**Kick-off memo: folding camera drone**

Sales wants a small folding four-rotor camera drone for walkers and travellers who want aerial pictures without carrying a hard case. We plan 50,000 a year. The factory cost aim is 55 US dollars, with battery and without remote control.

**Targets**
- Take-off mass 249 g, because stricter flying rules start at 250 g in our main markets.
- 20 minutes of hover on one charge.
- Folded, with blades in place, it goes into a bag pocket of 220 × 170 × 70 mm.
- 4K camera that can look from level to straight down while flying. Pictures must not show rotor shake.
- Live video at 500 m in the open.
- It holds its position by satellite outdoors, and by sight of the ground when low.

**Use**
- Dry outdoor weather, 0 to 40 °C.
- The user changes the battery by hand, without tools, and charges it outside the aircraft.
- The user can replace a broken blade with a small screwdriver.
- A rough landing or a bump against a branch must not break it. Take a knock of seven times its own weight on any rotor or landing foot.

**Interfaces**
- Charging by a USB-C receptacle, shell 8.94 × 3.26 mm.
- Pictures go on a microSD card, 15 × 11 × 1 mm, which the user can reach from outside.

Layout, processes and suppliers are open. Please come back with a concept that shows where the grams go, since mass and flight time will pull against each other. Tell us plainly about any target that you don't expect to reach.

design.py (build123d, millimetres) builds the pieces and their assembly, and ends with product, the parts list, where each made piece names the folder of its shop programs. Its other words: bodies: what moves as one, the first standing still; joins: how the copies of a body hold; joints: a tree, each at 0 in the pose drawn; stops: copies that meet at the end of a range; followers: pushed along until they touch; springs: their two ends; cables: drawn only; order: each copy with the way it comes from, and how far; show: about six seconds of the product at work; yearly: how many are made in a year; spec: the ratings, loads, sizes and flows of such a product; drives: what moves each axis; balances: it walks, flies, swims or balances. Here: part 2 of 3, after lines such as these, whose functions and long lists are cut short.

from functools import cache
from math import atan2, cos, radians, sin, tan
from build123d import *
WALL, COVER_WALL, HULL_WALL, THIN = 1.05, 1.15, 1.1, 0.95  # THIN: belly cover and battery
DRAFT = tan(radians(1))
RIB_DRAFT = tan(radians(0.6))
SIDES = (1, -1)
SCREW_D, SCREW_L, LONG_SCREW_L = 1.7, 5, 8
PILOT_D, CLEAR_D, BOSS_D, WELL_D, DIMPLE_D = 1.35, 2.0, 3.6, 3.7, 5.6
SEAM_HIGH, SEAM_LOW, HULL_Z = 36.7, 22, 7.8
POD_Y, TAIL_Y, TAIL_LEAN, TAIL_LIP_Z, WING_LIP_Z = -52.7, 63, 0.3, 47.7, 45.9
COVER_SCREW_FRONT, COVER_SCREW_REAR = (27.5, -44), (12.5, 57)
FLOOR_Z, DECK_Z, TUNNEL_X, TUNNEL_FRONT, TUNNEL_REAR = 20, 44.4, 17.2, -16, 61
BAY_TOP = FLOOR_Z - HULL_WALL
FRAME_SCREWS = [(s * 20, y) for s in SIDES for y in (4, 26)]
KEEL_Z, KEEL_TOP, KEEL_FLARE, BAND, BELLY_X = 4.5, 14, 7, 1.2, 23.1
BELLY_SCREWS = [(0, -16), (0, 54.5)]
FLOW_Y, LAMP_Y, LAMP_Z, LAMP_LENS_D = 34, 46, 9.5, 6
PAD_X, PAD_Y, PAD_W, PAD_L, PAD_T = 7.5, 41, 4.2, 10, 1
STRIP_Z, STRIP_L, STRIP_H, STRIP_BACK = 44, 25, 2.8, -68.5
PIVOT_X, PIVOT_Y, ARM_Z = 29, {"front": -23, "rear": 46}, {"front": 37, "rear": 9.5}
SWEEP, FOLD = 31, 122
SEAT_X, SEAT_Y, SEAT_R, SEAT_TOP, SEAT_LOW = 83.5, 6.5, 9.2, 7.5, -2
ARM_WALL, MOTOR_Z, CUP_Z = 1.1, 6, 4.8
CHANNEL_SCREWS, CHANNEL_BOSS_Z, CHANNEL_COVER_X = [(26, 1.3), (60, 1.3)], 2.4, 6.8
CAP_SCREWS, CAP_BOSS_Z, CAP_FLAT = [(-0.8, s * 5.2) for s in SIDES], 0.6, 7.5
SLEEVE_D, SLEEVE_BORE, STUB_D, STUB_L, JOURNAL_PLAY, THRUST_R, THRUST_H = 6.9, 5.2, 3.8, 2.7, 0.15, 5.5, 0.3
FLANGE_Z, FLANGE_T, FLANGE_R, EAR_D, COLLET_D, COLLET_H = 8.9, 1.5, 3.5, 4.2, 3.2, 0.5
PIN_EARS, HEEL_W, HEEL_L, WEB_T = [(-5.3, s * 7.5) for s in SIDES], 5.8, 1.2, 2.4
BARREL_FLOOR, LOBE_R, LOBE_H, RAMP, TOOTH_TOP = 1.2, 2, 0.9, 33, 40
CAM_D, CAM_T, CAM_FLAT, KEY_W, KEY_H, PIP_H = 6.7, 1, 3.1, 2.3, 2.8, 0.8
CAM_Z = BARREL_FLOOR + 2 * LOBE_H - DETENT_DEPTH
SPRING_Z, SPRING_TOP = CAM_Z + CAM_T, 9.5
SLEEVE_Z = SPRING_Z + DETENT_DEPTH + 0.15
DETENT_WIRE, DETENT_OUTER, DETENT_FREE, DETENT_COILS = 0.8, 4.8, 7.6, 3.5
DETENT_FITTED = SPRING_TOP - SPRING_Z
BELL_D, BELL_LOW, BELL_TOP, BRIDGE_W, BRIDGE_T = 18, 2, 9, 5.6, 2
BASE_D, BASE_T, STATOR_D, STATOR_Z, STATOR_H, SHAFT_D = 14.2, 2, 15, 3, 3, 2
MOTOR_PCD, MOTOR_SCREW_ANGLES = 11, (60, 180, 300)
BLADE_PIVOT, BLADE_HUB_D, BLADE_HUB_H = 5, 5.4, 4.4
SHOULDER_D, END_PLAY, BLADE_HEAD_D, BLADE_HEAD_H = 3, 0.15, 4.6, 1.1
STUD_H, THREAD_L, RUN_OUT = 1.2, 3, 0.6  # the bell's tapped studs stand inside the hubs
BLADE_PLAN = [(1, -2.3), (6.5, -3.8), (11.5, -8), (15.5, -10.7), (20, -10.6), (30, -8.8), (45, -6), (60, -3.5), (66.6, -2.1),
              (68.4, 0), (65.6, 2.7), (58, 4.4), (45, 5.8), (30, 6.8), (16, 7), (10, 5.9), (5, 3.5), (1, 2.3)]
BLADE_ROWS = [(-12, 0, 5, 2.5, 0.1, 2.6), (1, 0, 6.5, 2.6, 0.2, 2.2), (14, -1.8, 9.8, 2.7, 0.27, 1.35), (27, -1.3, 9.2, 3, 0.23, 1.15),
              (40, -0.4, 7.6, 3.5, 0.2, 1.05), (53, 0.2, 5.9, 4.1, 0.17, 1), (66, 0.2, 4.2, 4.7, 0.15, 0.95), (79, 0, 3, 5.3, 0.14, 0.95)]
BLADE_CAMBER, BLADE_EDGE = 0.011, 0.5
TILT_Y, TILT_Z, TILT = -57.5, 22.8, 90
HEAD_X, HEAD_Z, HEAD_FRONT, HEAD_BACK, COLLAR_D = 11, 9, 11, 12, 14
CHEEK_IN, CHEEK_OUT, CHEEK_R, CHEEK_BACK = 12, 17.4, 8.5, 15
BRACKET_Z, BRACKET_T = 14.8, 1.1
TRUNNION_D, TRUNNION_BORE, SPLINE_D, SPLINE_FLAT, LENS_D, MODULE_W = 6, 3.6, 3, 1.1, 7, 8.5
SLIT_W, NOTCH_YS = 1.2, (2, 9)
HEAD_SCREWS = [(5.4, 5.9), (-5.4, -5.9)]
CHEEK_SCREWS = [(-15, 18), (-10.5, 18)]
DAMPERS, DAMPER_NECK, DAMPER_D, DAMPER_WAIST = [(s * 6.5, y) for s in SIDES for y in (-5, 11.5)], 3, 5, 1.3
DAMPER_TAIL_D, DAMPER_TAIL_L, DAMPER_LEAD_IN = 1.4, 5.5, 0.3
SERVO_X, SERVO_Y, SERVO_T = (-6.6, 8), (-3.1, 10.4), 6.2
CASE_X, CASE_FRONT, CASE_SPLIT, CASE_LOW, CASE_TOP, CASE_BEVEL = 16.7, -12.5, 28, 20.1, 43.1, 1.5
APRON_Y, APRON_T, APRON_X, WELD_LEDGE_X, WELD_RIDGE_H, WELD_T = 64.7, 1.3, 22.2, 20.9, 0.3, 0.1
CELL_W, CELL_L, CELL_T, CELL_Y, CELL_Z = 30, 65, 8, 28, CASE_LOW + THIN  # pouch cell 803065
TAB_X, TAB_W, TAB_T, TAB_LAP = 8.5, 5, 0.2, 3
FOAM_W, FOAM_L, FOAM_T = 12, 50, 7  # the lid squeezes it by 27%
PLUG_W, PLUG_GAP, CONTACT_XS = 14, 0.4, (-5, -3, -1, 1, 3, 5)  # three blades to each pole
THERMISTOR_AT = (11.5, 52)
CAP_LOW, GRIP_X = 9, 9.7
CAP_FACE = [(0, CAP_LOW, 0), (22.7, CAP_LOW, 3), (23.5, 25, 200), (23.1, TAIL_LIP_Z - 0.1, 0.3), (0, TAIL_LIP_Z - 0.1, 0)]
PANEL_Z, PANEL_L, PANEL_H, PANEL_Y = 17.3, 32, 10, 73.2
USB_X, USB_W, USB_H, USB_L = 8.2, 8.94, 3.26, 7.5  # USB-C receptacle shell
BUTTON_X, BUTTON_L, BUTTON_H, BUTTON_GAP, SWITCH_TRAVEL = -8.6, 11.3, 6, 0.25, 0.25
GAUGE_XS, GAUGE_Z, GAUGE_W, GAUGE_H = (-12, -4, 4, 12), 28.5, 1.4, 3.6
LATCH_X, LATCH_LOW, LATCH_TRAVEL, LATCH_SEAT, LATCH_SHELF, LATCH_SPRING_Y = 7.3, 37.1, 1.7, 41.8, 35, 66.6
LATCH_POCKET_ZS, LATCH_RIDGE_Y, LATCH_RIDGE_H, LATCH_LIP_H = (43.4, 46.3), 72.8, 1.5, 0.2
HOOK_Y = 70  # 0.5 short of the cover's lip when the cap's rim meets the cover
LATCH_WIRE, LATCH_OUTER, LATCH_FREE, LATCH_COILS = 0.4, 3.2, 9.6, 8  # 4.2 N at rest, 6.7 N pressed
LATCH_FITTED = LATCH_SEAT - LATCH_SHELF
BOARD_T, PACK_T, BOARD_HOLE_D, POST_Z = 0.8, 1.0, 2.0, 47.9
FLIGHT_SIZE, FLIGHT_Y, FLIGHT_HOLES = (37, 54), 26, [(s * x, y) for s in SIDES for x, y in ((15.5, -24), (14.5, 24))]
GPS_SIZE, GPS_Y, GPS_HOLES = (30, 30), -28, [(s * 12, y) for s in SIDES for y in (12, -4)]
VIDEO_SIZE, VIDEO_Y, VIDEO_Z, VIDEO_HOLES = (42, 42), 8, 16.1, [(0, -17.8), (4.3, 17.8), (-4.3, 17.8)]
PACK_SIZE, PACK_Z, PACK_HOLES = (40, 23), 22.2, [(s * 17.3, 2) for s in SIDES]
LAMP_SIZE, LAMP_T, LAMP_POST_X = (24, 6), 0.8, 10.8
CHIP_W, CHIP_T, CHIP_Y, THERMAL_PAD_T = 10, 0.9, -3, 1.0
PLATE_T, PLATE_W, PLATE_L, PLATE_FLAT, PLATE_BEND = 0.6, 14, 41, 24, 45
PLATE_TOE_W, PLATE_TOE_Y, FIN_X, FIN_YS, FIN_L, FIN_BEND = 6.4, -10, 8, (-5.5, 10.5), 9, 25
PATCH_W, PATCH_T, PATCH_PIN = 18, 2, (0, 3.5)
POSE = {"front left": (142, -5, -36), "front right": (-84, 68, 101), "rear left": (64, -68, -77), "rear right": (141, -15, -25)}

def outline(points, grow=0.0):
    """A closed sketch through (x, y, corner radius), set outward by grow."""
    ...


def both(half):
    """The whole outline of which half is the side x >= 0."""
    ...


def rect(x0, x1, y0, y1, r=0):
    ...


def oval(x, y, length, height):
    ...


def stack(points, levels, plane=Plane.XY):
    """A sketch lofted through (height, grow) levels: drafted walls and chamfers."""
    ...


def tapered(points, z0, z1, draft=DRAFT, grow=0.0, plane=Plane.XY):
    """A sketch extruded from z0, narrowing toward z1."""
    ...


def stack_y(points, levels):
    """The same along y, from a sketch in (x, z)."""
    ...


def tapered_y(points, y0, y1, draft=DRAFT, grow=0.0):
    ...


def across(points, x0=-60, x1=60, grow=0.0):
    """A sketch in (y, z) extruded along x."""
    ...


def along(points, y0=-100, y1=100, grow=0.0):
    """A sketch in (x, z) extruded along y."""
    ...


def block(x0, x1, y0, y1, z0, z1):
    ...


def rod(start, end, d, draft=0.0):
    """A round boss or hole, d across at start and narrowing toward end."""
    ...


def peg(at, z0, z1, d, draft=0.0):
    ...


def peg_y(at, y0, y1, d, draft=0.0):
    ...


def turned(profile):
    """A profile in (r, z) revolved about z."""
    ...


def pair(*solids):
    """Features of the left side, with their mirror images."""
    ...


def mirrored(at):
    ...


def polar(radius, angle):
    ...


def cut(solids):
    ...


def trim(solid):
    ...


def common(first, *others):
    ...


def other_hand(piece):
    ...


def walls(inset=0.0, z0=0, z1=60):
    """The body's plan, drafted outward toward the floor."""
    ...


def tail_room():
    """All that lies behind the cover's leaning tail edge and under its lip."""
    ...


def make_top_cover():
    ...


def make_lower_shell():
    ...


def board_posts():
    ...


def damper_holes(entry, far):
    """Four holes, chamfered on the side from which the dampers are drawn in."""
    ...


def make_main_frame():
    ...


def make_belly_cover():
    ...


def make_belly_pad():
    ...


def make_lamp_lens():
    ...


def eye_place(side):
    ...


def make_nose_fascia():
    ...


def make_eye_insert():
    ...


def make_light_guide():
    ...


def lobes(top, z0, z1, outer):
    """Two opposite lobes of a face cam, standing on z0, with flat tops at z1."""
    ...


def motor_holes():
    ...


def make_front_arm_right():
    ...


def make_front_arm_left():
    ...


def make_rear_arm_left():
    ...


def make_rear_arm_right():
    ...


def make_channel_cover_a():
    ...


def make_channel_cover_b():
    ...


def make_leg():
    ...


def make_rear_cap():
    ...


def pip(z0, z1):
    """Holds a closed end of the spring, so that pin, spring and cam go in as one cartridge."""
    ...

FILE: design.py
@cache
def make_pivot_pin():
    """A hollow journal on a flange with two heeled ears; the cam's keys slide in its two slots."""
    tip = SLEEVE_D / 2 - RIB_DRAFT * (FLANGE_Z - SLEEVE_Z)
    with BuildPart() as pin:
        with BuildSketch(Plane.XY.offset(FLANGE_Z)):
            Circle(FLANGE_R)
            for ear in PIN_EARS:
                SlotCenterPoint((ear[0] / 2, ear[1] / 2), ear, EAR_D)
                SlotCenterPoint((ear[0] - HEEL_L / 2, ear[1]), ear, HEEL_W)
            with Locations(*PIN_EARS):
                Circle(CLEAR_D / 2, mode=Mode.SUBTRACT)
        extrude(amount=FLANGE_T)
        add(turned([(0, SLEEVE_Z), (tip - 0.25, SLEEVE_Z), (tip, SLEEVE_Z + 0.35), (SLEEVE_D / 2, FLANGE_Z), (0, FLANGE_Z)]))
        cut(peg((0, 0), SLEEVE_Z, SPRING_TOP, SLEEVE_BORE, DRAFT))
        cut(tapered(rect(-KEY_W / 2, KEY_W / 2, -5, 5), SLEEVE_Z, SLEEVE_Z + KEY_H, RIB_DRAFT, JOURNAL_PLAY / 2))
        cut([peg(at, FLANGE_Z, FLANGE_Z + COLLET_H + 0.05, COLLET_D + 0.06, 0.8) for at in PIN_EARS])
        add(pip(SPRING_TOP, SPRING_TOP - PIP_H))
    return pin.part


@cache
def make_detent_cam():
    """Face cam, keyed further out than its teeth bear, so that it slides without binding."""
    with BuildPart() as keys:
        add(stack(rect(-KEY_W / 2, KEY_W / 2, -5, 5), [(SPRING_Z, 0), (SPRING_Z + KEY_H - 0.3, -0.03), (SPRING_Z + KEY_H, -0.3)]))
        trim(peg((0, 0), SPRING_Z, SPRING_Z + KEY_H, CAM_D))
        cut(peg((0, 0), SPRING_Z, SPRING_Z + KEY_H, DETENT_OUTER + 0.2))
    with BuildPart() as cam:
        add([peg((0, 0), CAM_Z, SPRING_Z, CAM_D), lobes(TOOTH_TOP, CAM_Z, CAM_Z - LOBE_H, CAM_D / 2), keys.part, pip(SPRING_Z, SPRING_Z + PIP_H)])
        cut(block(CAM_FLAT, 4, -3, 3, 0, 5))  # a flat for the gate's vestige
    return cam.part


def spring(outer, wire, length):
    with BuildPart() as coil:
        with BuildSketch():
            Circle(outer / 2)
            Circle(outer / 2 - wire, mode=Mode.SUBTRACT)
        extrude(amount=length)
    return coil.part


def make_detent_spring():
    return spring(DETENT_OUTER, DETENT_WIRE, DETENT_FITTED)


# ---------------------------------------------------------------- motor 1503, bought
BEARING_D, BEARING_W, BEARING_ZS, TUBE_D = 5, 2.5, (0.9, 4.3), 6.2
STUDS, STUD_TOP = mirrored((BLADE_PIVOT, 0)), BELL_TOP + STUD_H


def make_motor_base():
    with BuildPart() as base:
        add([peg((0, 0), 0, BASE_T, BASE_D), peg((0, 0), BASE_T, BEARING_ZS[1] + BEARING_W, TUBE_D)])
        cut([peg((0, 0), 0, 8, BEARING_D), peg((MOTOR_PCD / 2, 0), 0, BASE_T, 2.4)] + [peg(at, 0, BASE_T, 1.6) for at in motor_holes()])
        add(turned([(2, BEARING_ZS[0] + BEARING_W), (2.6, BEARING_ZS[0] + BEARING_W), (2.6, BEARING_ZS[1]), (2, BEARING_ZS[1])]))
    return base.part


def make_motor_bearing():
    with BuildPart() as bearing:
        add(turned([(SHAFT_D / 2, 0), (1.4, 0), (1.4, 0.15), (2.1, 0.15), (2.1, 0), (BEARING_D / 2, 0), (BEARING_D / 2, BEARING_W), (2.1, BEARING_W),
                    (2.1, BEARING_W - 0.15), (1.4, BEARING_W - 0.15), (1.4, BEARING_W), (SHAFT_D / 2, BEARING_W)]))
    return bearing.part


@cache
def make_motor_stator():
    with BuildPart() as stator:
        with BuildSketch(Plane.XY.offset(STATOR_Z)):
            Circle(STATOR_D / 2)
            Circle(STATOR_D / 2 - 0.5, mode=Mode.SUBTRACT)
            with PolarLocations(STATOR_D / 2, 9, 20):
                Rectangle(2, 1, mode=Mode.SUBTRACT)
            with PolarLocations(5.3, 9):
                Rectangle(3.8, 1.2)
            Circle(3.9)
            Circle(TUBE_D / 2, mode=Mode.SUBTRACT)
        extrude(amount=STATOR_H)
    return stator.part


@cache
def make_motor_winding():
    coil = tapered(rect(-1.35, 1.35, STATOR_Z - 0.7, STATOR_Z + STATOR_H + 0.75, 1), 6.8, 4.1, 0.04, plane=Plane.YZ)
    with BuildPart() as winding:
        with PolarLocations(0, 9):
            add(coil)
        add(turned([(3.5, STATOR_Z - 0.6), (4.6, STATOR_Z - 0.6), (4.6, STATOR_Z - 0.1), (3.5, STATOR_Z - 0.1)]))
        cut(make_motor_stator())
    return winding.part


def make_motor_magnets():
    with BuildPart() as magnets:
        with BuildSketch(Plane.XY.offset(STATOR_Z - 0.3)):
            Circle(BELL_D / 2 - 0.5)
            Circle(STATOR_D / 2 + 0.2, mode=Mode.SUBTRACT)
            with PolarLocations(STATOR_D / 2 + 0.2, 12):
                Rectangle(1.1, 0.7, mode=Mode.SUBTRACT)
        extrude(amount=STATOR_H + 0.6)
    return magnets.part


@cache
def make_motor_bell():
    rim = BELL_D / 2
    with BuildPart() as bell:
        add(turned([(rim - 0.5, BELL_LOW), (rim, BELL_LOW), (rim, BELL_TOP - 0.4), (rim - 0.4, BELL_TOP), (rim - 1.5, BELL_TOP), (rim - 1.5, BELL_TOP - BRIDGE_T), (rim - 0.5, BELL_TOP - BRIDGE_T)]))
        with BuildSketch(Plane.XY.offset(BELL_TOP - BRIDGE_T)):
            Rectangle(BELL_D, BRIDGE_W - 1)
            Circle(BRIDGE_W / 2 + 0.4)
            Circle(rim - 1, mode=Mode.INTERSECT)
        extrude(amount=BRIDGE_T)
        add([peg(at, BELL_TOP, STUD_TOP, SHOULDER_D) for at in STUDS])
        cut([peg((0, 0), BELL_TOP - 0.3, BELL_TOP, SHAFT_D + 0.5)] + [peg(at, BELL_TOP - BRIDGE_T, STUD_TOP, 2) for at in STUDS] + [peg(at, STUD_TOP - RUN_OUT, STUD_TOP, 2.1) for at in STUDS])
        add([peg((0, 0), 0.15, BELL_TOP - 0.1, SHAFT_D), peg((0, 0), 0.45, BEARING_ZS[0] - 0.05, 3.4), peg((0, 0), BEARING_ZS[1] + BEARING_W + 0.02, BELL_TOP - 1, 2.8)])
    return bell.part


# ---------------------------------------------------------------- blades
def camber_line(row, half, lift_edge=0.0, lift_middle=0.0):
    x, middle, _, height, slope, _ = row
    sag = BLADE_CAMBER * half**2
    return [Vector(x, middle - half, height - slope * half - sag + lift_edge), Vector(x, middle, height + sag + 2 * lift_middle - lift_edge),
            Vector(x, middle + half, height + slope * half - sag + lift_edge)]


def blade_section(row):
    upper, lower = (camber_line(row, row[2], s * BLADE_EDGE / 2, s * row[5] / 2) for s in SIDES)
    return Wire([Edge.make_bezier(*upper), Edge.make_line(upper[2], lower[2]), Edge.make_bezier(*reversed(lower)), Edge.make_line(lower[0], upper[0])])


@cache
def make_blade_ccw():
    with BuildPart() as blade:
        with BuildSketch(Plane.XY.offset(-4)):
            with BuildLine():
                Spline(*BLADE_PLAN)
                Line(BLADE_PLAN[-1], BLADE_PLAN[0])
            make_face()
        extrude(amount=14, dir=(0, 0, 1))
        trim(Solid.make_loft([blade_section(row) for row in BLADE_ROWS]))
        add(peg((0, 0), 0, BLADE_HUB_H, BLADE_HUB_D))
        cut(peg((0, 0), 0, BLADE_HUB_H, SHOULDER_D + 0.2))
    return blade.part


@cache
def make_blade_cw():
    return other_hand(make_blade_ccw())


def cross_recess(size):
    arm_end, arm_side = size * 0.28, size * 0.07
    quarter = [(arm_end, -arm_side), (arm_end, arm_side), (arm_side, arm_side)]
    return [(*tuple(Vector(p).rotate(Axis.Z, angle))[:2], 0) for angle in (0, 90, 180, 270) for p in quarter]


SHOULDER_H = BLADE_HUB_H + END_PLAY - STUD_H
BLADE_SCREW_PROFILE = [(0, -THREAD_L), (0.8, -THREAD_L), (1, 0.2 - THREAD_L), (1, 0), (SHOULDER_D / 2, 0), (SHOULDER_D / 2, SHOULDER_H), (BLADE_HEAD_D / 2, SHOULDER_H),
                       (BLADE_HEAD_D / 2, SHOULDER_H + BLADE_HEAD_H - 0.4), (BLADE_HEAD_D / 2 - 0.4, SHOULDER_H + BLADE_HEAD_H), (0, SHOULDER_H + BLADE_HEAD_H)]
RECESS_DEPTH = 0.9


def make_blade_screw():
    top = SHOULDER_H + BLADE_HEAD_H
    with BuildPart() as screw:
        add(turned(BLADE_SCREW_PROFILE))
        cut(tapered(cross_recess(BLADE_HEAD_D), top, top - RECESS_DEPTH, 0))
    return screw.part


# ---------------------------------------------------------------- camera
def head_face():
    return rect(-HEAD_X, HEAD_X, -HEAD_Z, HEAD_Z, 3)


def head_room(way):
    if way < 0:
        return stack_y(head_face(), [(0, -WALL), (1.7 - HEAD_FRONT, -WALL - 0.17), (1.3 - HEAD_FRONT, -WALL - 0.6)])
    return stack_y(head_face(), [(0, -WALL), (HEAD_BACK - 4.3, -WALL - 0.14), (HEAD_BACK - WALL, -WALL - 2.05)])


def head_bores():
    return [rod((-HEAD_X + 2, 0, 0), (-CHEEK_IN - 3, 0, 0), TRUNNION_BORE), rod((HEAD_X - 2, 0, 0), (CHEEK_IN, 0, 0), SPLINE_D + 0.3)]


def head_sides():
    """The round collars beside the head, and the hollow trunnion."""
    collar = Rot(0, 90, 0) * turned([(0, HEAD_X - 0.5), (COLLAR_D / 2, HEAD_X - 0.5), (COLLAR_D / 2, CHEEK_IN - 0.35), (0, CHEEK_IN - 0.2)])
    trunnion = Rot(0, -90, 0) * turned([(0, HEAD_X), (TRUNNION_D / 2, HEAD_X), (TRUNNION_D / 2, CHEEK_IN + 1.3), (TRUNNION_D / 2 - 0.3, CHEEK_IN + 1.6), (0, CHEEK_IN + 1.6)])
    return pair(collar) + [trunnion]


def head_bosses(width, y0, y1, top):
    """At both screws, a round-ended rib that runs out to the wall."""
    (x, z), r = HEAD_SCREWS[0], width / 2
    return [Rot(0, turn, 0) * tapered_y([(x - r, z - r, r), (x + r, z - r, r), (x + r, top, 0), (x - r, top, 0)], y0, y1, RIB_DRAFT) for turn in (0, 180)]


@cache
def make_camera_front():
    with BuildPart() as shell:
        add(stack_y(head_face(), [(0, 0), (1.1 - HEAD_FRONT, -0.17), (0.3 - HEAD_FRONT, -0.6), (-HEAD_FRONT, -1.3)]))
        add(head_sides())
        cut([block(-20, 20, 0, 20, -20, 20), head_room(-1), *head_bores()])
        cut(stack_y(head_face(), [(-HEAD_FRONT - 0.1, -2), (0.25 - HEAD_FRONT, -2.4)]))
        # lens seat, screw bosses and four ribs that hold the module level
        ribs = [stack_y(rect(x - 0.55, x + 0.55, MODULE_W / 2 - 0.03, HEAD_Z - 0.6), [(1 - HEAD_FRONT, 0), (-6, -0.04), (-5.5, -0.3)]) for x in (-3.4, 3.4)]
        add([Rot(0, turn, 0) * rib for rib in ribs for turn in (0, 180)])
        add(peg_y((0, 0), 1 - HEAD_FRONT, -8, LENS_D + 2.2))
        add(head_bosses(BOSS_D, 1 - HEAD_FRONT, 0, HEAD_Z - 0.7))
        cut([peg_y((0, 0), -HEAD_FRONT, -8, LENS_D + 0.1), peg_y((0, 0), -HEAD_FRONT, 0.6 - HEAD_FRONT, LENS_D + 3.6, 3)] + [peg_y(at, 0, -8, PILOT_D, RIB_DRAFT) for at in HEAD_SCREWS])
    return shell.part


@cache
def make_camera_back():
    half = SERVO_T / 2 + 0.03
    with BuildPart() as shell:
        add(stack_y(head_face(), [(0, 0), (HEAD_BACK - 4, -0.14), (HEAD_BACK, -2.5)]))
        add(head_sides())
        cut([block(-20, 20, -20, 0, -20, 20), head_room(1), *head_bores()])
        # screw wells and the ribs that grip the servo
        inside = head_bosses(DIMPLE_D + 0.2, HEAD_BACK, 0, HEAD_Z)
        inside += [tapered_y(rect(x - 0.7, x + 0.7, *sorted((s * half, s * 8.5))), HEAD_BACK, 0.5, RIB_DRAFT) for x, s in ((-3, 1), (5, -1))]
        inside += [tapered_y(rect(SERVO_X[0] - 1.2, SERVO_X[0] - 0.03, -4, 4), HEAD_BACK, 5, RIB_DRAFT)]
        add([common(feature, stack_y(head_face(), [(0, -0.5), (HEAD_BACK - 4, -0.64), (HEAD_BACK - 0.5, -2.7)])) for feature in inside])
        cut([peg_y(at, HEAD_BACK + 1, 1.1, WELL_D, RIB_DRAFT) for at in HEAD_SCREWS] + [peg_y(at, 0, 2, CLEAR_D) for at in HEAD_SCREWS])
        cut(head_bosses(WELL_D + 0.1, HEAD_BACK + 1, HEAD_BACK - 3.8, HEAD_Z + 1))
    return shell.part


def cheek(inset=0.0):
    """The left cheek: round about the axis, with an arm that runs back and up into the nose."""
    top = BRACKET_Z + 3 * inset
    side = [(-CHEEK_R - 0.3, top, 0), (-CHEEK_R + 0.1, -CHEEK_R - 2, CHEEK_R), (CHEEK_BACK - 1.5, -5, 4), (CHEEK_BACK, top, 0)]
    front = [(CHEEK_IN, top, 0), (CHEEK_IN + 0.3, -12, 0), (CHEEK_OUT - 0.3, -12, 0), (CHEEK_OUT, top, 0)]
    with BuildPart() as body:
        add(across(side, 0, 30, -inset))
        trim(along(front, -30, 30, -inset))
        if not inset:
            fillet([e for e in body.faces().sort_by(Axis.X)[-1].edges() if e.center().Z < BRACKET_Z - 1], 0.8)
    return body.part


def spline_section(grow=0.0):
    with BuildSketch() as section:
        Circle(SPLINE_D / 2 + grow)
        with Locations((0, SPLINE_FLAT + grow + 1)):
            Rectangle(4, 2, mode=Mode.SUBTRACT)
    return Plane.YZ * section.sketch.face()


def spline_socket(x0=CHEEK_IN - 1):
    """Tight on the servo's D shaft, whose fine splines bite into it and are left out"""
    return Solid.extrude(Pos(x0, 0, 0) * spline_section(-0.04), (CHEEK_IN + 2.4 - x0, 0, 0))


def bracket_notch():
    """Open to the side, so that the leads are laid in; the cheek's two tongues locate in it and close it."""
    (y0, y1), edge = NOTCH_YS, -CHEEK_OUT - 0.2
    points = [(-CHEEK_IN, y0), (-CHEEK_IN, y1), (edge + 0.4, y1), (edge - 0.4, y1 + 0.8), (edge - 0.4, y0 - 0.8), (edge + 0.4, y0)]
    return tapered([(x, y, 0) for x, y in points], BRACKET_Z - 1, BRACKET_Z + 2, 0)


@cache
def bracket_hollow():
    """The cheek's hollow, less a pad that lengthens the socket"""
    with BuildPart() as hollow:
        add(cheek(WALL))
        cut(along([(CHEEK_IN, -12, 0), (CHEEK_IN + 2.2, -12, 0), (CHEEK_IN + 1.9, BRACKET_Z + 4, 0), (CHEEK_IN, BRACKET_Z + 4, 0)], -3, 3))
    return hollow.part


@cache
def make_camera_bracket():
    top = BRACKET_Z + BRACKET_T
    with BuildPart() as bracket:
        add(cheek())
        # plate and damper holes
        add(tapered(rect(-CHEEK_OUT - 0.2, CHEEK_OUT + 0.2, -CHEEK_R - 0.5, CHEEK_SCREWS[0][1] + 2.3, 0.5), BRACKET_Z, top, 0))
        cut([bracket_hollow(), spline_socket(), bracket_notch(), tapered(rect(-8.5, 8.5, -1.5, 8, 3), BRACKET_Z, top, 0)])
        cut(damper_holes(top, BRACKET_Z) + [peg(at, BRACKET_Z, top, CLEAR_D) for at in CHEEK_SCREWS])
    return bracket.part


def trunnion_bore(x0=-CHEEK_IN + 1):
    return rod((x0, 0, 0), (-CHEEK_IN - 2, 0, 0), TRUNNION_D + 0.25)


def cheek_slit():
    """From the rim down to the bore: the camera's flat cable is laid in edgewise, with the servo's wires."""
    return stack(rect(-CHEEK_IN - 2, -CHEEK_IN + 0.5, -SLIT_W / 2, SLIT_W / 2), [(0, 0), (BRACKET_Z, BRACKET_Z * RIB_DRAFT)])


@cache
def make_camera_cheek():
    with BuildPart() as body:
        add(cheek().mirror(Plane.YZ))
        # tongues, screw ear and slit
        add(tapered(rect(-CHEEK_OUT + 0.1, -CHEEK_IN - 0.05, NOTCH_YS[0] + 0.05, NOTCH_YS[1] - 0.05, 0.4), BRACKET_Z, BRACKET_Z + BRACKET_T, 0))
        add(tapered(rect(-CHEEK_OUT + 0.2, CHEEK_SCREWS[1][0] + 2, CHEEK_BACK - 0.8, CHEEK_SCREWS[0][1] + 2, 1), BRACKET_Z, BRACKET_Z - 3.9))
        cut([cheek(WALL).mirror(Plane.YZ), trunnion_bore(), cheek_slit()] + [peg(at, 0, BRACKET_Z, PILOT_D) for at in CHEEK_SCREWS])
    return body.part


DAMPER_GAP = DECK_Z - 1 - TILT_Z - BRACKET_Z - BRACKET_T


def make_damper():
    """30 Shore A: on four thin waists the camera rings at about 70 Hz, under the rotors' 125.
    The lower cone is pushed in by the collar over it, the upper one pulled through by its tail: neither loads the waist."""
    neck, head, waist, tail, deck = DAMPER_NECK / 2, DAMPER_D / 2, DAMPER_WAIST / 2, DAMPER_TAIL_D / 2, DAMPER_GAP + 1
    barb = head - 0.4
    with BuildPart() as damper:
        add(turned([(0, -BRACKET_T - 1.5), (tail, -BRACKET_T - 1.5), (barb, -BRACKET_T - 0.3), (barb, -BRACKET_T), (neck, -BRACKET_T), (neck, 0), (head, 0), (head, 0.6),
                    (waist, 1), (waist, DAMPER_GAP - 1), (head, DAMPER_GAP - 0.6), (head, DAMPER_GAP), (neck, DAMPER_GAP), (neck, deck),
                    (barb, deck), (barb, deck + 0.3), (tail, deck + 2), (tail, deck + DAMPER_TAIL_L), (0, deck + DAMPER_TAIL_L)]))
    return damper.part


def make_camera_module():
    with BuildPart() as module:
        add([block(-MODULE_W / 2, MODULE_W / 2, -8, SERVO_Y[0] - 0.1, -MODULE_W / 2, MODULE_W / 2), peg_y((0, 0), -8, 0.5 - HEAD_FRONT, LENS_D)])
        cut(peg_y((0, 0), 0.5 - HEAD_FRONT, 1.1 - HEAD_FRONT, LENS_D - 1.4, 2))
    return module.part


def make_servo_case():
    with BuildPart() as case:
        add(block(*SERVO_X, *SERVO_Y, -SERVO_T / 2, SERVO_T / 2))
        cut(rod((SERVO_X[1] - 3, 0, 0), (SERVO_X[1], 0, 0), SPLINE_D + 0.06))
    return case.part


def make_servo_output():
    with BuildPart() as output:
        add(rod((SERVO_X[1] - 2.97, 0, 0), (CHEEK_IN, 0, 0), SPLINE_D))
        add(Solid.extrude(Pos(CHEEK_IN, 0, 0) * spline_section(), (1.9, 0, 0)))
    return output.part


# ---------------------------------------------------------------- battery
@cache
def cap_body(inset=0.0):
    with BuildPart() as body:
        add(walls(inset))
        trim(tapered_y(both(CAP_FACE), TAIL_Y - 0.5, 80, grow=-inset))
    return body.part


def cap_windows():
    latch = tapered_y(rect(-LATCH_X - 0.15, LATCH_X + 0.15, LATCH_LOW - LATCH_TRAVEL, 55, 1.2), TAIL_Y - 1, 76, RIB_DRAFT, 0.1)
    small = [oval(USB_X, PANEL_Z, USB_W + 0.4, USB_H + 0.4), oval(BUTTON_X, PANEL_Z, BUTTON_L + 0.3, BUTTON_H + 0.3)]
    small += [oval(x, GAUGE_Z, GAUGE_W + 0.1, GAUGE_H + 0.1) for x in GAUGE_XS]
    return [latch] + [tapered_y(points, 68, 76, 0) for points in small]


def panel_pocket():
    return tapered_y(oval(0, PANEL_Z, PANEL_L - 1.6, PANEL_H - 2.2), 68, PANEL_Y - 1.1)


def apron_side(z0, z1):
    """The apron's two faces, drafted from the split."""
    lean = RIB_DRAFT * abs(z1 - z0)
    return [(APRON_Y - APRON_T, z0, 0), (APRON_Y, z0, 0), (APRON_Y - lean, z1, 0), (APRON_Y - APRON_T + lean, z1, 0)]


def ledge_y(z):
    """The face of the cap's ledges, one weld's thickness behind the aprons."""
    return APRON_Y + WELD_T - RIB_DRAFT * abs(z - CASE_SPLIT)


def behind_aprons():
    return across([(ledge_y(z), z, 0) for z in (0, CASE_SPLIT, 60)] + [(80, 60, 0), (80, 0, 0)])

def weld_ridge(start, end, way, melted):
    """An energy director: moulded as a right-angled ridge, it melts into a flat bead of the same section."""
    plane = Plane(start, x_dir=way, z_dir=Vector(end) - Vector(start))
    half = WELD_RIDGE_H**2 / WELD_T / 2 if melted else WELD_RIDGE_H
    crest = [(WELD_T, -half, 0), (WELD_T, half, 0)] if melted else [(0, -half, 0), (WELD_RIDGE_H, 0, 0), (0, half, 0)]
    return Solid.extrude(Face(plane * outline([(-0.2, half, 0), (-0.2, -half, 0), *crest])), Vector(end) - Vector(start))


def lid_ridges(melted):
    """Along the rim's flanks, and its front on both sides of the plug."""
    flank, front = CASE_X - THIN / 2, CASE_FRONT + THIN / 2
    runs = [((flank, CASE_FRONT + CASE_BEVEL + 0.5), (flank, APRON_Y - 0.5)), ((PLUG_W / 2 + 1.5, front), (CASE_X - CASE_BEVEL - 0.5, front))]
    return pair(*[weld_ridge((*start, CASE_SPLIT), (*end, CASE_SPLIT), (0, 0, -1), melted) for start, end in runs])


def cap_ridges(melted):
    """Down both ledges, against the tray's apron and the lid's."""
    runs = [(CASE_SPLIT - 0.5, CAP_LOW + 3.5), (CASE_SPLIT + 0.5, TAIL_LIP_Z - 2)]
    return pair(*[weld_ridge(*[(WELD_LEDGE_X + 0.5, ledge_y(z), z) for z in run], (0, -1, 0), melted) for run in runs])


@cache
def make_battery_cap(melted=True):
    board_top, pegs = APRON_Y + PACK_T, [(x, PACK_Z + z) for x, z in PACK_HOLES]
    with BuildPart() as cap:
        add(cap_body())
        add(stack_y(oval(0, PANEL_Z, PANEL_L, PANEL_H), [(70, 0.8), (PANEL_Y - 0.8, 0.1), (PANEL_Y, -0.7)]))
        add(common(tapered_y(rect(-GRIP_X, GRIP_X, CAP_LOW - 1.3, CAP_LOW + 0.8, 0.6), TAIL_Y - 0.5, 74), walls(0.3)))
        trim(tail_room())
        cut([cap_body(THIN), panel_pocket()])
        cut(cap_windows())
        # the board's posts and pegs, the spring's shelf, the latch's guides, and a ledge down each flank for the weld
        inside = [peg_y(at, 73, board_top, 3, RIB_DRAFT) for at in pegs]
        inside += [tapered_y(rect(-3, 3, LATCH_SHELF - 1.1, LATCH_SHELF + 0.04), 73, APRON_Y + 0.1, RIB_DRAFT)]
        inside += pair(tapered_y(rect(LATCH_X + 1.8, LATCH_X + 3, 36, 47), 73, APRON_Y, RIB_DRAFT))
        inside += pair(common(tapered_y(rect(WELD_LEDGE_X - 0.1, 25, CAP_LOW, 50), 73, TAIL_Y, RIB_DRAFT), behind_aprons()))
        add([common(feature, cap_body(WALL / 2)) for feature in inside])
        add([peg_y(at, board_top, APRON_Y + 0.1, BOARD_HOLE_D - 0.06, 0.3) for at in pegs])
        add(cap_ridges(melted))
    return cap.part


def case_plan(rear=APRON_Y - 0.3):
    return both([(0, CASE_FRONT, 0), (CASE_X - CASE_BEVEL, CASE_FRONT, 0), (CASE_X, CASE_FRONT + CASE_BEVEL, 0), (CASE_X, rear, 0), (0, rear, 0)])


def case_half(z, inset=0.0):
    """The half that reaches to z, or the cells' room in it. The nose is bevelled all round, to find the tunnel."""
    low, high = CASE_LOW - 3, CASE_TOP + 3
    side = [(CASE_FRONT - 3, CASE_LOW + 3.5, 0), (CASE_FRONT + 3.5, low, 0), (90, low, 0), (90, high, 0), (CASE_FRONT + CASE_BEVEL + 3, high, 0), (CASE_FRONT - 3, CASE_TOP - CASE_BEVEL - 3, 0)]
    return common(tapered(case_plan(), CASE_SPLIT, z, RIB_DRAFT, -inset), across(side, grow=-inset))


def apron(*edge):
    """The plate that closes the end cap, within (x, z, corner radius) points beyond the split."""
    return common(across(apron_side(CASE_SPLIT, edge[-1][1])), along(both([(APRON_X, CASE_SPLIT, 0), *edge])))


def tray_notches():
    plug = stack(rect(-PLUG_W / 2, PLUG_W / 2, CASE_FRONT - 1, CASE_FRONT + 2), [(CELL_Z, 0.03), (CASE_SPLIT, 0.12)])
    leads = stack(rect(-CASE_X + THIN, CASE_X - THIN, APRON_Y - 3, APRON_Y + 1), [(CELL_Z, -0.1), (CASE_SPLIT, -0.02)])
    return [plug, leads]


def lid_notch():
    """Passes the upper cell's tabs."""
    return tapered(rect(-TAB_X - TAB_W, TAB_X + TAB_W, APRON_Y - 3, APRON_Y + 1), CASE_SPLIT, CELL_Z + 1.5 * CELL_T + 0.8)


@cache
def make_battery_tray():
    inner, cell_front, cell_rear = CASE_X - THIN, CELL_Y - CELL_L / 2 - 0.2, CELL_Y + CELL_L / 2 + 0.2
    with BuildPart() as tray:
        add([case_half(CASE_LOW), apron((APRON_X - 0.1, 19, 0), (APRON_X - 0.5, CAP_LOW + THIN + 0.15, 2.1))])
        cut([case_half(CELL_Z, THIN), *tray_notches(), block(-30, 30, -20, 80, CASE_SPLIT - WELD_T, 40)])
        # ribs that keep the cells in place, and rise into the lid to locate it at its flanks and both ends
        ribs = [rect(11.6, inner, cell_front - 1.2, cell_front), rect(11.6, inner, cell_rear, cell_rear + 1.2), rect(inner - 1.3, inner, cell_rear + 0.5, APRON_Y - APRON_T),
                rect(10.5, 11.7, CASE_FRONT + THIN, CASE_FRONT + 3)]
        add(pair(*[tapered(rib, CELL_Z, CASE_SPLIT + 3, RIB_DRAFT) for rib in ribs]))
        webs = [rect(14, CASE_X - 0.5, cell_front - 1.2, cell_front), rect(inner - 1, CASE_X - 0.5, cell_rear, APRON_Y - APRON_T), rect(10.5, 11.7, CASE_FRONT + 0.5, CASE_FRONT + 2)]
        add(pair(*[tapered(web, CELL_Z, CASE_SPLIT - WELD_T, RIB_DRAFT) for web in webs]))
    return tray.part


@cache
def make_battery_lid(melted=True):
    with BuildPart() as lid:
        add([case_half(CASE_TOP), apron((APRON_X - 0.32, TAIL_LIP_Z - THIN - 0.25, 0.4))])
        cut([case_half(CASE_TOP - THIN, THIN), lid_notch()])
        add(lid_ridges(melted))
    return lid.part


LATCH_BACK = APRON_Y + 0.02


def latch_pockets():
    spring_room = tapered_y(rect(-LATCH_OUTER / 2 - 0.2, LATCH_OUTER / 2 + 0.2, LATCH_LOW - 2, LATCH_SEAT), LATCH_BACK, LATCH_SPRING_Y + 2, RIB_DRAFT)
    under_hook = tapered_y(rect(1.1 - LATCH_X, LATCH_X - 1.1, *LATCH_POCKET_ZS, 0.5), LATCH_BACK, 66.4)
    return [spring_room, under_hook, *pair(tapered_y(rect(2.9, LATCH_X - 1.1, LATCH_LOW + 1.1, LATCH_SEAT + 0.4, 0.5), LATCH_BACK, 70.4))]


def latch_hook():
    top = TAIL_LIP_Z - 0.3
    with BuildPart() as hook:
        add(across([(LATCH_BACK, top - 0.3, 0), (HOOK_Y, top - 0.3, 0), (HOOK_Y, top + 1.4, 0), (HOOK_Y - 1.2, top + 1.4, 0), (LATCH_BACK, top + 0.1, 0)], -4, 4))
    return hook.part


@cache
def make_latch():
    top, half, (floor, ceiling) = TAIL_LIP_Z - 0.3, LATCH_X - 0.9, LATCH_POCKET_ZS
    with BuildPart() as latch:
        add(tapered_y(rect(-LATCH_X, LATCH_X, LATCH_LOW, top, 1), LATCH_BACK, 74, RIB_DRAFT, 0.05))
        trim(walls(0.1))
        # wings and hook
        add(common(tapered_y(rect(-LATCH_X - 1.6, LATCH_X + 1.6, 39, top - 0.85), LATCH_BACK, 72, RIB_DRAFT), walls(THIN + 0.1)))
        add(latch_hook())
        cut(latch_pockets())
        # the finger pocket, and the ridge under it, whose lip catches a nail
        cut(tapered_y(rect(-half, half, floor, ceiling, 0.6), 73, 67.5, RIB_DRAFT))
        lip = [(LATCH_RIDGE_Y - 2, floor, 0), (LATCH_RIDGE_Y - 1.1, floor, 0), (LATCH_RIDGE_Y - 0.8, floor + LATCH_LIP_H, 0.3), (LATCH_RIDGE_Y, floor + LATCH_LIP_H, 0.4)]
        add(across(lip + [(LATCH_RIDGE_Y, floor - 0.8, 0.4), (LATCH_RIDGE_Y - 2, floor - LATCH_RIDGE_H - 0.5, 0)], 0.4 - half, half - 0.4))
    return latch.part


def make_latch_spring():
    return spring(LATCH_OUTER, LATCH_WIRE, LATCH_FITTED)


SWITCH_H, PLUNGER_H = 1.8, 0.7
BUTTON_H_OVER_BOARD = PANEL_Y - 1.1 - APRON_Y - PACK_T


def make_power_button():
    """Stands on the pack board's face, z pointing aft."""
    under = BUTTON_H_OVER_BOARD
    with BuildPart() as button:
        add(stack(oval(0, 0, BUTTON_L, BUTTON_H), [(under, 0), (under + 1.1, -0.02), (under + 1.4, -0.35)]))
        # flange and stem
        add([tapered(oval(0, 0, BUTTON_L + 1.3, BUTTON_H + 1.3), under, under - 1, 0), peg((0, 0), under - 1, SWITCH_H + PLUNGER_H + BUTTON_GAP, 2.6, DRAFT)])
    return button.part


@cache
def make_light_pipe():
    with BuildPart() as pipe:
        add([tapered_y(oval(x, GAUGE_Z, GAUGE_W, GAUGE_H), 68, 74, RIB_DRAFT) for x in GAUGE_XS])
        trim(walls(0.1))
        # bar
        add(common(tapered_y(rect(-13.6, 13.6, GAUGE_Z - 2.3, GAUGE_Z + 2.3, 0.8), 68, 74), walls(THIN)))
    return pipe.part


def make_cell():
    with BuildPart() as cell:
        Box(CELL_W, CELL_L, CELL_T, align=(Align.CENTER, Align.CENTER, Align.MIN))
        fillet(cell.edges().filter_by(Axis.Y), 1.5)
        # two flat tabs, folded onto the pack board's lands
        root, land, under = CELL_L / 2, APRON_Y - CELL_Y, (CELL_T - TAB_T) / 2
        tab = [(root, under, 0), (land, under, 0.5), (land, under + TAB_LAP, 0), (land - TAB_T, under + TAB_LAP, 0), (land - TAB_T, under + TAB_T, 0.3), (root, under + TAB_T, 0)]
        add(pair(across(tab, TAB_X - TAB_W / 2, TAB_X + TAB_W / 2)))
    return cell.part


def make_thermistor():
    with BuildPart() as bead:
        Box(2, 5, 1.2, align=(Align.CENTER, Align.CENTER, Align.MIN))
        fillet(bead.edges().filter_by(Axis.Z), 0.9)
    return bead.part


def make_cell_foam():
    with BuildPart() as foam:
        with BuildSketch():
            RectangleRounded(FOAM_W, FOAM_L, 3)
        extrude(amount=FOAM_T)
    return foam.part


def contact_blades(grow=0.0):
    return [block(x - 0.3 - grow, x + 0.3 + grow, CASE_FRONT - 2, CASE_FRONT + 4.5 + (PLUG_GAP if grow else 0), CASE_LOW + 2.8 - grow, CASE_SPLIT - 1.6 + grow) for x in CONTACT_XS]


def make_battery_plug():
    with BuildPart() as plug:
        add(block(-PLUG_W / 2, PLUG_W / 2, CASE_FRONT - 1.05, CASE_FRONT + 6.5, CELL_Z, CASE_SPLIT))
        add([block(-PLUG_W / 2 - 1, PLUG_W / 2 + 1, y0, y1, CELL_Z, CASE_SPLIT) for y0, y1 in ((CASE_FRONT - 1.05, CASE_FRONT - 0.05), (CASE_FRONT + 1.1, CASE_FRONT + 2.1))])
        cut(contact_blades(0.02))
    return plug.part


def make_battery_socket():
    with BuildPart() as socket:
        add(block(-PLUG_W / 2, PLUG_W / 2, TUNNEL_FRONT - 4, CASE_FRONT - 1.05 - PLUG_GAP, FLOOR_Z, CASE_SPLIT))
        add([block(-PLUG_W / 2 - 1, PLUG_W / 2 + 1, y0, y1, FLOOR_Z, CASE_SPLIT) for y0, y1 in ((TUNNEL_FRONT - 2.3, TUNNEL_FRONT - 1.3), (TUNNEL_FRONT + 0.15, TUNNEL_FRONT + 1.2))])
        add(contact_blades())
    return socket.part


def make_usb_socket():
    with BuildPart() as socket:
        with BuildSketch():
            SlotOverall(USB_W, USB_H)
        extrude(amount=USB_L)
        with BuildSketch(Plane.XY.offset(USB_L)):
            SlotOverall(8.34, 2.56)  # USB-C opening and tongue
            Rectangle(6.7, 0.7, mode=Mode.SUBTRACT)
        extrude(amount=-6.2, mode=Mode.SUBTRACT)
    return socket.part


def make_switch_body():
    with BuildPart() as body:
        Box(4.2, 3.2, SWITCH_H, align=(Align.CENTER, Align.CENTER, Align.MIN))
        cut(peg((0, 0), SWITCH_H - 0.5 - SWITCH_TRAVEL, SWITCH_H, 2.06))
    return body.part


def make_switch_plunger():
    with BuildPart() as plunger:
        add(peg((0, 0), SWITCH_H - 0.5, SWITCH_H + PLUNGER_H, 2))
    return plunger.part


# ---------------------------------------------------------------- boards and what they carry
def board(size, holes, thickness=BOARD_T, corner=2):
    with BuildPart() as bare:
        with BuildSketch():
            RectangleRounded(*size, corner)
            for at in holes:
                with Locations(at):
                    Circle(BOARD_HOLE_D / 2, mode=Mode.SUBTRACT)
        extrude(amount=thickness)
    return bare.part


def make_flight_board():
    return board(FLIGHT_SIZE, FLIGHT_HOLES)


def make_gps_board():
    return board(GPS_SIZE, GPS_HOLES)


def make_video_board():
    return board(VIDEO_SIZE, VIDEO_HOLES)


def make_pack_board():
    return board(PACK_SIZE, PACK_HOLES, PACK_T, 3)


def make_lamp_board():
    return board(LAMP_SIZE, [], LAMP_T, 1)


PLATE_RISE = CHIP_T + THERMAL_PAD_T - 0.2


def make_heat_plate():
    """A hat section: two feet on the board, and a crown over the processor with a fin on each side, in the air from the belly's vents."""
    half, ramp = PLATE_FLAT / 2, PLATE_RISE / tan(radians(PLATE_BEND))
    miter = PLATE_T * tan(radians(PLATE_BEND / 2))
    under = [(half, PLATE_RISE, PLATE_T), (half + ramp, 0, 2 * PLATE_T), (PLATE_L / 2, 0, 0)]
    over = [(PLATE_L / 2, PLATE_T, 0), (half + ramp + miter, PLATE_T, PLATE_T), (half + miter, PLATE_RISE + PLATE_T, 2 * PLATE_T)]
    plan = [(PLATE_TOE_W / 2, -PLATE_L / 2, 1), (PLATE_TOE_W / 2, PLATE_TOE_Y, 0.5), (PLATE_W / 2, PLATE_TOE_Y, 0), (PLATE_W / 2, PLATE_L / 2, 1)]
    tip = Vector(FIN_X, PLATE_RISE) + Vector(polar(FIN_L, FIN_BEND))
    back = tip + Vector(polar(PLATE_T, FIN_BEND + 90))
    fins = [(FIN_X, PLATE_RISE, 2 * PLATE_T), (tip.X, tip.Y, 0), (back.X, back.Y, 0), (FIN_X - PLATE_T * tan(radians(FIN_BEND / 2)), PLATE_RISE + PLATE_T, PLATE_T)]
    with BuildPart() as plate:
        add(across(both(under + over), -PLATE_W / 2, PLATE_W / 2))
        trim(tapered(both(plan), 0, 5, 0))
        add(common(along(both(fins), *FIN_YS), tapered(rect(-tip.X, tip.X, *FIN_YS, 1), 0, 10, 0)))
        cut([peg(at, 0, PLATE_T, CLEAR_D) for at in VIDEO_HOLES])
    return plate.part


def slab(width, length, height):
    with BuildPart() as body:
        Box(width, length, height, align=(Align.CENTER, Align.CENTER, Align.MIN))
    return body.part


def make_thermal_pad():
    """Filled acrylic rubber, since silicone oil would fog the lenses."""
    with BuildPart() as pad:
        with BuildSketch():
            RectangleRounded(CHIP_W, CHIP_W, 1)
        extrude(amount=THERMAL_PAD_T)
    return pad.part


def make_gps_patch():
    with BuildPart() as patch:
        with BuildSketch():
            RectangleRounded(PATCH_W, PATCH_W, 2)
        extrude(amount=PATCH_T)
        add(peg(PATCH_PIN, PATCH_T, PATCH_T + 0.3, 2))
    return patch.part


def make_flow_module():
    with BuildPart() as module:
        add([peg((0, 0), -0.85, 0, 5), block(-4, 4, -3.5, 3.5, 0, 4.5), block(-8, 8, -3.5, 5.5, 4.5, 5.5)])
        cut(peg((0, 0), -0.85, -0.3, 3.6, 1.5))
    return module.part


# ---------------------------------------------------------------- standard screws
def pan_screw(d, length, head_h, point):
    with BuildPart() as screw:
        add(turned([(0, -length), (d / 2 - point[0], -length), (d / 2, point[1] - length), (d / 2, 0), (1.6, 0), (1.6, head_h - 0.6), (1.05, head_h), (0, head_h)]))
        cut(tapered(cross_recess(3.2), head_h, head_h - 0.8, 0))
    return screw.part


def make_tapping_screw(length):
    return pan_screw(SCREW_D, length, 1.4, (0.7, 1.36))


def make_motor_screw():
    return pan_screw(1.6, 3, 1.3, (0.2, 0.2))


# ---------------------------------------------------------------- places
CORNERS = [("front", "left"), ("front", "right"), ("rear", "left"), ("rear", "right")]
FLIP = Rot(180, 0, 0)
AFT = Rot(-90, 0, 0)


def hand_of(end, side):
    """1 where the arm folds clockwise and its rotor turns anticlockwise."""
    return 1 if (end == "rear") == (side == "left") else -1


def pin_place(end, side):
    return Location((PIVOT_X if side == "left" else -PIVOT_X, PIVOT_Y[end], ARM_Z[end]), (0, 0, 0 if side == "left" else 180))


def arm_place(end, side):
    return pin_place(end, side) * Rot(0, 0, hand_of(end, side) * SWEEP)


def on_arm(end, side, x, y, z):
    return arm_place(end, side) * Pos(x, hand_of(end, side) * y, z)


def seat_place(end, side, z=0):
    return on_arm(end, side, SEAT_X, SEAT_Y, z)


def bell_place(end, side):
    return Location(seat_place(end, side, MOTOR_Z).position, (0, 0, POSE[f"{end} {side}"][0]))


def blade_place(end, side, k):
    return bell_place(end, side) * Rot(0, 0, 180 * k) * Pos(BLADE_PIVOT, 0, BELL_TOP) * Rot(0, 0, POSE[f"{end} {side}"][1 + k])


def antenna_place(side):
    """Against the leg's inner flat."""
    return seat_place("front", side) * Pos(1 + ARM_WALL, 0, SEAT_LOW + 3 * ARM_WALL) * Rot(0, -0.92, 0) * Pos(0.31, 0, -32)


CAMERA = Pos(0, TILT_Y, TILT_Z)
FLIGHT = Pos(0, FLIGHT_Y, POST_Z)
GPS = Location((0, GPS_Y, POST_Z + BOARD_T), (0, 180, 0))
VIDEO = Location((0, VIDEO_Y, VIDEO_Z), (0, 180, 0))
PACK = Location(Plane((0, APRON_Y, PACK_Z), x_dir=(-1, 0, 0), z_dir=(0, 1, 0)))
NOSE_LAMP = Location((0, STRIP_BACK + 1.2 + LAMP_T, STRIP_Z), (90, 0, 0))
BELLY_LAMP = Location((0, LAMP_Y, LAMP_Z + LAMP_T), (0, 180, 0))
USB, BUTTON = (PACK * Pos(-x, PANEL_Z - PACK_Z, PACK_T) for x in (USB_X, BUTTON_X))

# every 1.7 x 5 screw, by what it holds
SCREWS = {}
for corner in CORNERS:
    name = " ".join(corner)
    SCREWS[f"{name} channel"] = [on_arm(*corner, *at, CHANNEL_BOSS_Z - 1) * FLIP for at in CHANNEL_SCREWS]
    SCREWS[f"{name} cap"] = [seat_place(*corner) * Pos(*at, CAP_BOSS_Z - 1.1) * FLIP for at in CAP_SCREWS]
    SCREWS[f"{name} pin"] = [pin_place(*corner) * Pos(*at, FLANGE_Z + FLANGE_T) for at in PIN_EARS]
SCREWS["head"] = [CAMERA * Pos(x, 1.1, z) * AFT for x, z in HEAD_SCREWS]
SCREWS["cheek"] = [CAMERA * Pos(*at, BRACKET_Z + BRACKET_T) for at in CHEEK_SCREWS]
SCREWS["frame"] = [Pos(*at, BAY_TOP) * FLIP for at in FRAME_SCREWS]
SCREWS["deck boards"] = [Pos(*at, POST_Z + BOARD_T) for at in board_posts()]
SCREWS["cover"] = [Pos(*at, DECK_Z + 0.6) * FLIP for at in mirrored(COVER_SCREW_REAR)]
SCREWS["plate"] = [VIDEO * Pos(*at, BOARD_T + PLATE_T) for at in VIDEO_HOLES]
SCREWS["belly"] = [Pos(*at, KEEL_Z + 2) * FLIP for at in BELLY_SCREWS]

if __name__ == "__main__":
    screw, long_screw, motor_screw = make_tapping_screw(SCREW_L), make_tapping_screw(LONG_SCREW_L), make_motor_screw()
    pin, cam, detent_spring, blade_screw = make_pivot_pin(), make_detent_cam(), make_detent_spring(), make_blade_screw()
    base, bearing, magnets = make_motor_base(), make_motor_bearing(), make_motor_magnets()
    eye, pad, damper, lamp_board, cell = make_eye_insert(), make_belly_pad(), make_damper(), make_lamp_board(), make_cell()
    antenna = slab(0.6, 3, 26)
    assembly = Compound(children=[
        Location() * make_lower_shell(),  # Lower shell-1
        Location() * make_main_frame(),  # Main frame-1
        Location() * make_top_cover(),  # Top cover-1
        Location() * make_belly_cover(),  # Belly cover-1
        Location() * make_nose_fascia(),  # Nose fascia-1
        Location() * make_light_guide(),  # Light guide-1
        *[eye_place(side) * eye for side in SIDES],  # Eye insert
        *[Pos(side * PAD_X, PAD_Y, 0) * pad for side in SIDES],  # Belly pad
        Pos(0, LAMP_Y, KEEL_Z + THIN) * make_lamp_lens(),  # Lamp lens-1
        arm_place("front", "left") * make_front_arm_left(),  # Front arm left-1
        arm_place("front", "right") * make_front_arm_right(),  # Front arm right-1
        arm_place("rear", "left") * make_rear_arm_left(),  # Rear arm left-1
        arm_place("rear", "right") * make_rear_arm_right(),  # Rear arm right-1
        *[arm_place(*c) * make_channel_cover_a() for c in CORNERS if hand_of(*c) > 0],  # Channel cover A
        *[arm_place(*c) * make_channel_cover_b() for c in CORNERS if hand_of(*c) < 0],  # Channel cover B
        *[seat_place(*c) * make_leg() for c in CORNERS[:2]],  # Leg
        *[seat_place(*c) * make_rear_cap() for c in CORNERS[2:]],  # Rear cap
        *[antenna_place(side) * antenna for side in ("left", "right")],  # Strip antenna
        *[pin_place(*c) * pin for c in CORNERS],  # Pivot pin
        *[pin_place(*c) * cam for c in CORNERS],  # Detent cam
        *[pin_place(*c) * Pos(0, 0, SPRING_Z) * detent_spring for c in CORNERS],  # Detent spring
        *[seat_place(*c, MOTOR_Z) * base for c in CORNERS],  # Motor base
        *[seat_place(*c, MOTOR_Z) * make_motor_stator() for c in CORNERS],  # Motor stator
        *[seat_place(*c, MOTOR_Z) * make_motor_winding() for c in CORNERS],  # Motor winding
        *[seat_place(*c, MOTOR_Z + z) * bearing for c in CORNERS for z in BEARING_ZS],  # Motor bearing
        *[bell_place(*c) * make_motor_bell() for c in CORNERS],  # Motor bell
        *[bell_place(*c) * magnets for c in CORNERS],  # Motor magnets
        *[seat_place(*c, CUP_Z) * Pos(*at) * FLIP * motor_screw for c in CORNERS for at in motor_holes()],  # Motor screw, thread lock
        *[blade_place(*c, k) * make_blade_ccw() for c in CORNERS if hand_of(*c) > 0 for k in (0, 1)],  # Propeller blade CCW
        *[blade_place(*c, k) * make_blade_cw() for c in CORNERS if hand_of(*c) < 0 for k in (0, 1)],  # Propeller blade CW
        *[blade_place(*c, k) * Pos(0, 0, STUD_H) * blade_screw for c in CORNERS for k in (0, 1)],  # Shoulder screw, thread lock
        CAMERA * make_camera_bracket(),  # Camera bracket-1
        CAMERA * make_camera_cheek(),  # Camera cheek-1
        CAMERA * make_camera_front(),  # Camera front shell-1
        CAMERA * make_camera_back(),  # Camera back shell-1
        CAMERA * make_camera_module(),  # Camera module-1
        CAMERA * make_servo_case(),  # Tilt servo case-1
        CAMERA * make_servo_output(),  # Tilt servo output-1
        *[CAMERA * Pos(*at, BRACKET_Z + BRACKET_T) * damper for at in DAMPERS],  # Damper
        FLIGHT * make_flight_board(),  # Flight board-1
        GPS * make_gps_board(),  # GPS board-1
        Pos(0, GPS_Y, POST_Z + BOARD_T) * make_gps_patch(),  # GPS patch antenna-1
        VIDEO * make_video_board(),  # Video board-1
        VIDEO * Pos(0, CHIP_Y, BOARD_T) * slab(CHIP_W, CHIP_W, CHIP_T),  # Video processor-1
        VIDEO * Pos(0, CHIP_Y, BOARD_T + CHIP_T) * make_thermal_pad(),  # Thermal pad-1
        VIDEO * Pos(0, 0, BOARD_T) * make_heat_plate(),  # Heat plate-1
        *[place * lamp_board for place in (NOSE_LAMP, BELLY_LAMP)],  # Lamp board
        Pos(0, FLOW_Y, KEEL_Z + THIN) * make_flow_module(),  # Optical flow module-1
        Location() * make_battery_socket(),  # Battery socket-1
        Location() * make_battery_tray(),  # Battery tray-1
        Location() * make_battery_lid(),  # Battery lid-1
        Location() * make_battery_cap(),  # Battery end cap-1
        Location() * make_battery_plug(),  # Battery plug-1
        *[Pos(0, CELL_Y, CELL_Z + 2 * k * CELL_T) * Rot(0, 180 * k, 0) * cell for k in (0, 1)],  # Cell
        Pos(*THERMISTOR_AT, CELL_Z + 2 * CELL_T) * make_thermistor(),  # Thermistor-1
        Pos(0, CELL_Y, CELL_Z + 2 * CELL_T) * make_cell_foam(),  # Cell foam-1
        PACK * make_pack_board(),  # Pack board-1
        USB * make_usb_socket(),  # USB-C socket-1
        BUTTON * make_switch_body(),  # Power switch body-1
        BUTTON * make_switch_plunger(),  # Power switch plunger-1
        BUTTON * make_power_button(),  # Power button-1
        Location() * make_light_pipe(),  # Light pipe-1
        Location() * make_latch(),  # Battery latch-1
        Pos(0, LATCH_SPRING_Y, LATCH_SHELF) * make_latch_spring(),  # Latch spring-1
        *[place * screw for places in SCREWS.values() for place in places],  # Screw
        *[Pos(*at, SEAM_HIGH - 2.3) * FLIP * long_screw for at in mirrored(COVER_SCREW_FRONT)],  # Long screw
    ])


# ---------------------------------------------------------------- product
def xyz(place):
    return [round(v, 3) for v in (place.position if isinstance(place, Location) else place)]


def copies(piece, *numbers):
    return [f"{piece}-{n}" for n in numbers]


def screws(what):
    names = [key for key, places in SCREWS.items() for _ in places]
    return [f"Screw-{n}" for n, key in enumerate(names, 1) if key == what]


def made(name, material, finish=None, **more):
    return {name: {"folder": name.lower().split(",")[0].replace(" ", "_"), "material": material, **({"finish": finish} if finish else {}), **more}}


def bought(name, sold_as, finish, material, grams, **more):
    return {name: {"bought": sold_as, "finish": finish, "material": material, "grams": grams, **more}}


def tapped(d, pitch, places, z0, z1):
    return [{"male": False, "d": d, "pitch": pitch, "from": xyz((*at, z0)), "to": xyz((*at, z1))} for at in places]


def put(names, way, travel=20):
    return {"put": [names] if isinstance(names, str) else names, "from": list(way), "travel": travel}


def cable(d, finish, *legs):
    """A lead through (body, point) places, each passed in the direction of its neighbours."""
    points = [Vector(xyz(p)) for _, p in legs]
    ways = [(points[min(k + 1, len(points) - 1)] - p).normalized() + (p - points[k - 1]).normalized() if 0 < k < len(points) - 1
            else points[max(k, 1)] - points[max(k, 1) - 1] for k, p in enumerate(points)]
    return {"d": d, "finish": finish, "through": [[body, xyz(p), xyz(way.normalized())] for (body, _), p, way in zip(legs, points, ways)]}


def bundle(d, finishes, *legs, first=None, last=None):
    """Wires laid side by side along one way. At the ends, first and last spread them to their pads."""
    through = cable(d, None, *legs)["through"]
    count, across_way, ring = len(finishes), Vector(0.6, 0.8, 0), []
    for body, point, way in through:
        way = Vector(way).normalized()
        across_way = (across_way - way * across_way.dot(way)).normalized()
        spokes = [polar(d / 2 / sin(radians(180 / count)), 360 * k / count) for k in range(count)]
        ring.append([(body, Vector(point) + across_way * a + way.cross(across_way) * b) for a, b in spokes])
    for k, pads in ((0, first), (-1, last)):
        if pads:
            ring[k] = via(through[k][0], *pads)
    return [cable(d, f"{finish} rubber", *wire) for finish, wire in zip(finishes, zip(*ring))]


def pad_row(place, count, pitch, turn=0):
    return [place * Pos(*polar(pitch * (k - (count - 1) / 2), turn)) for k in range(count)]


def via(body, *points):
    return [(body, p) for p in points]


UP, DOWN, FORE, BACK = (0, 0, 1), (0, 0, -1), (0, -1, 0), (0, 1, 0)
GREY, BLACK, BLADE_GREY = "#2f3337 plastic", "#17181a plastic", "#35383c plastic"
MOTOR = "brushless outrunner motor 1503, 2400 KV, 7.4 V, 3 A, sensorless"
SERVO = "micro servo 2 g, 3.3 V, coreless motor, 250:1 gearbox and potentiometer"
SWITCH = "tactile switch 4.2 x 3.2 x 2.5, 1.6 N"
# the blade screws' thread lock is a nylon patch, which grips again when refitted
BLADE_SCREW, MOTOR_SCREW = "Shoulder screw, thread lock", "Motor screw, thread lock"
BLADE_RANGES = {"front left": ((-126.5, 136.5), (-95.5, 168)), "front right": ((-151, 63.5), (-215, 30.5)),
                "rear left": ((-64, 175), (-55, 192.5)), "rear right": ((-116.5, 147), (-106.5, 157))}
STOW_HEADING, STOW_SWING = {"front": 165, "rear": 135}, 78
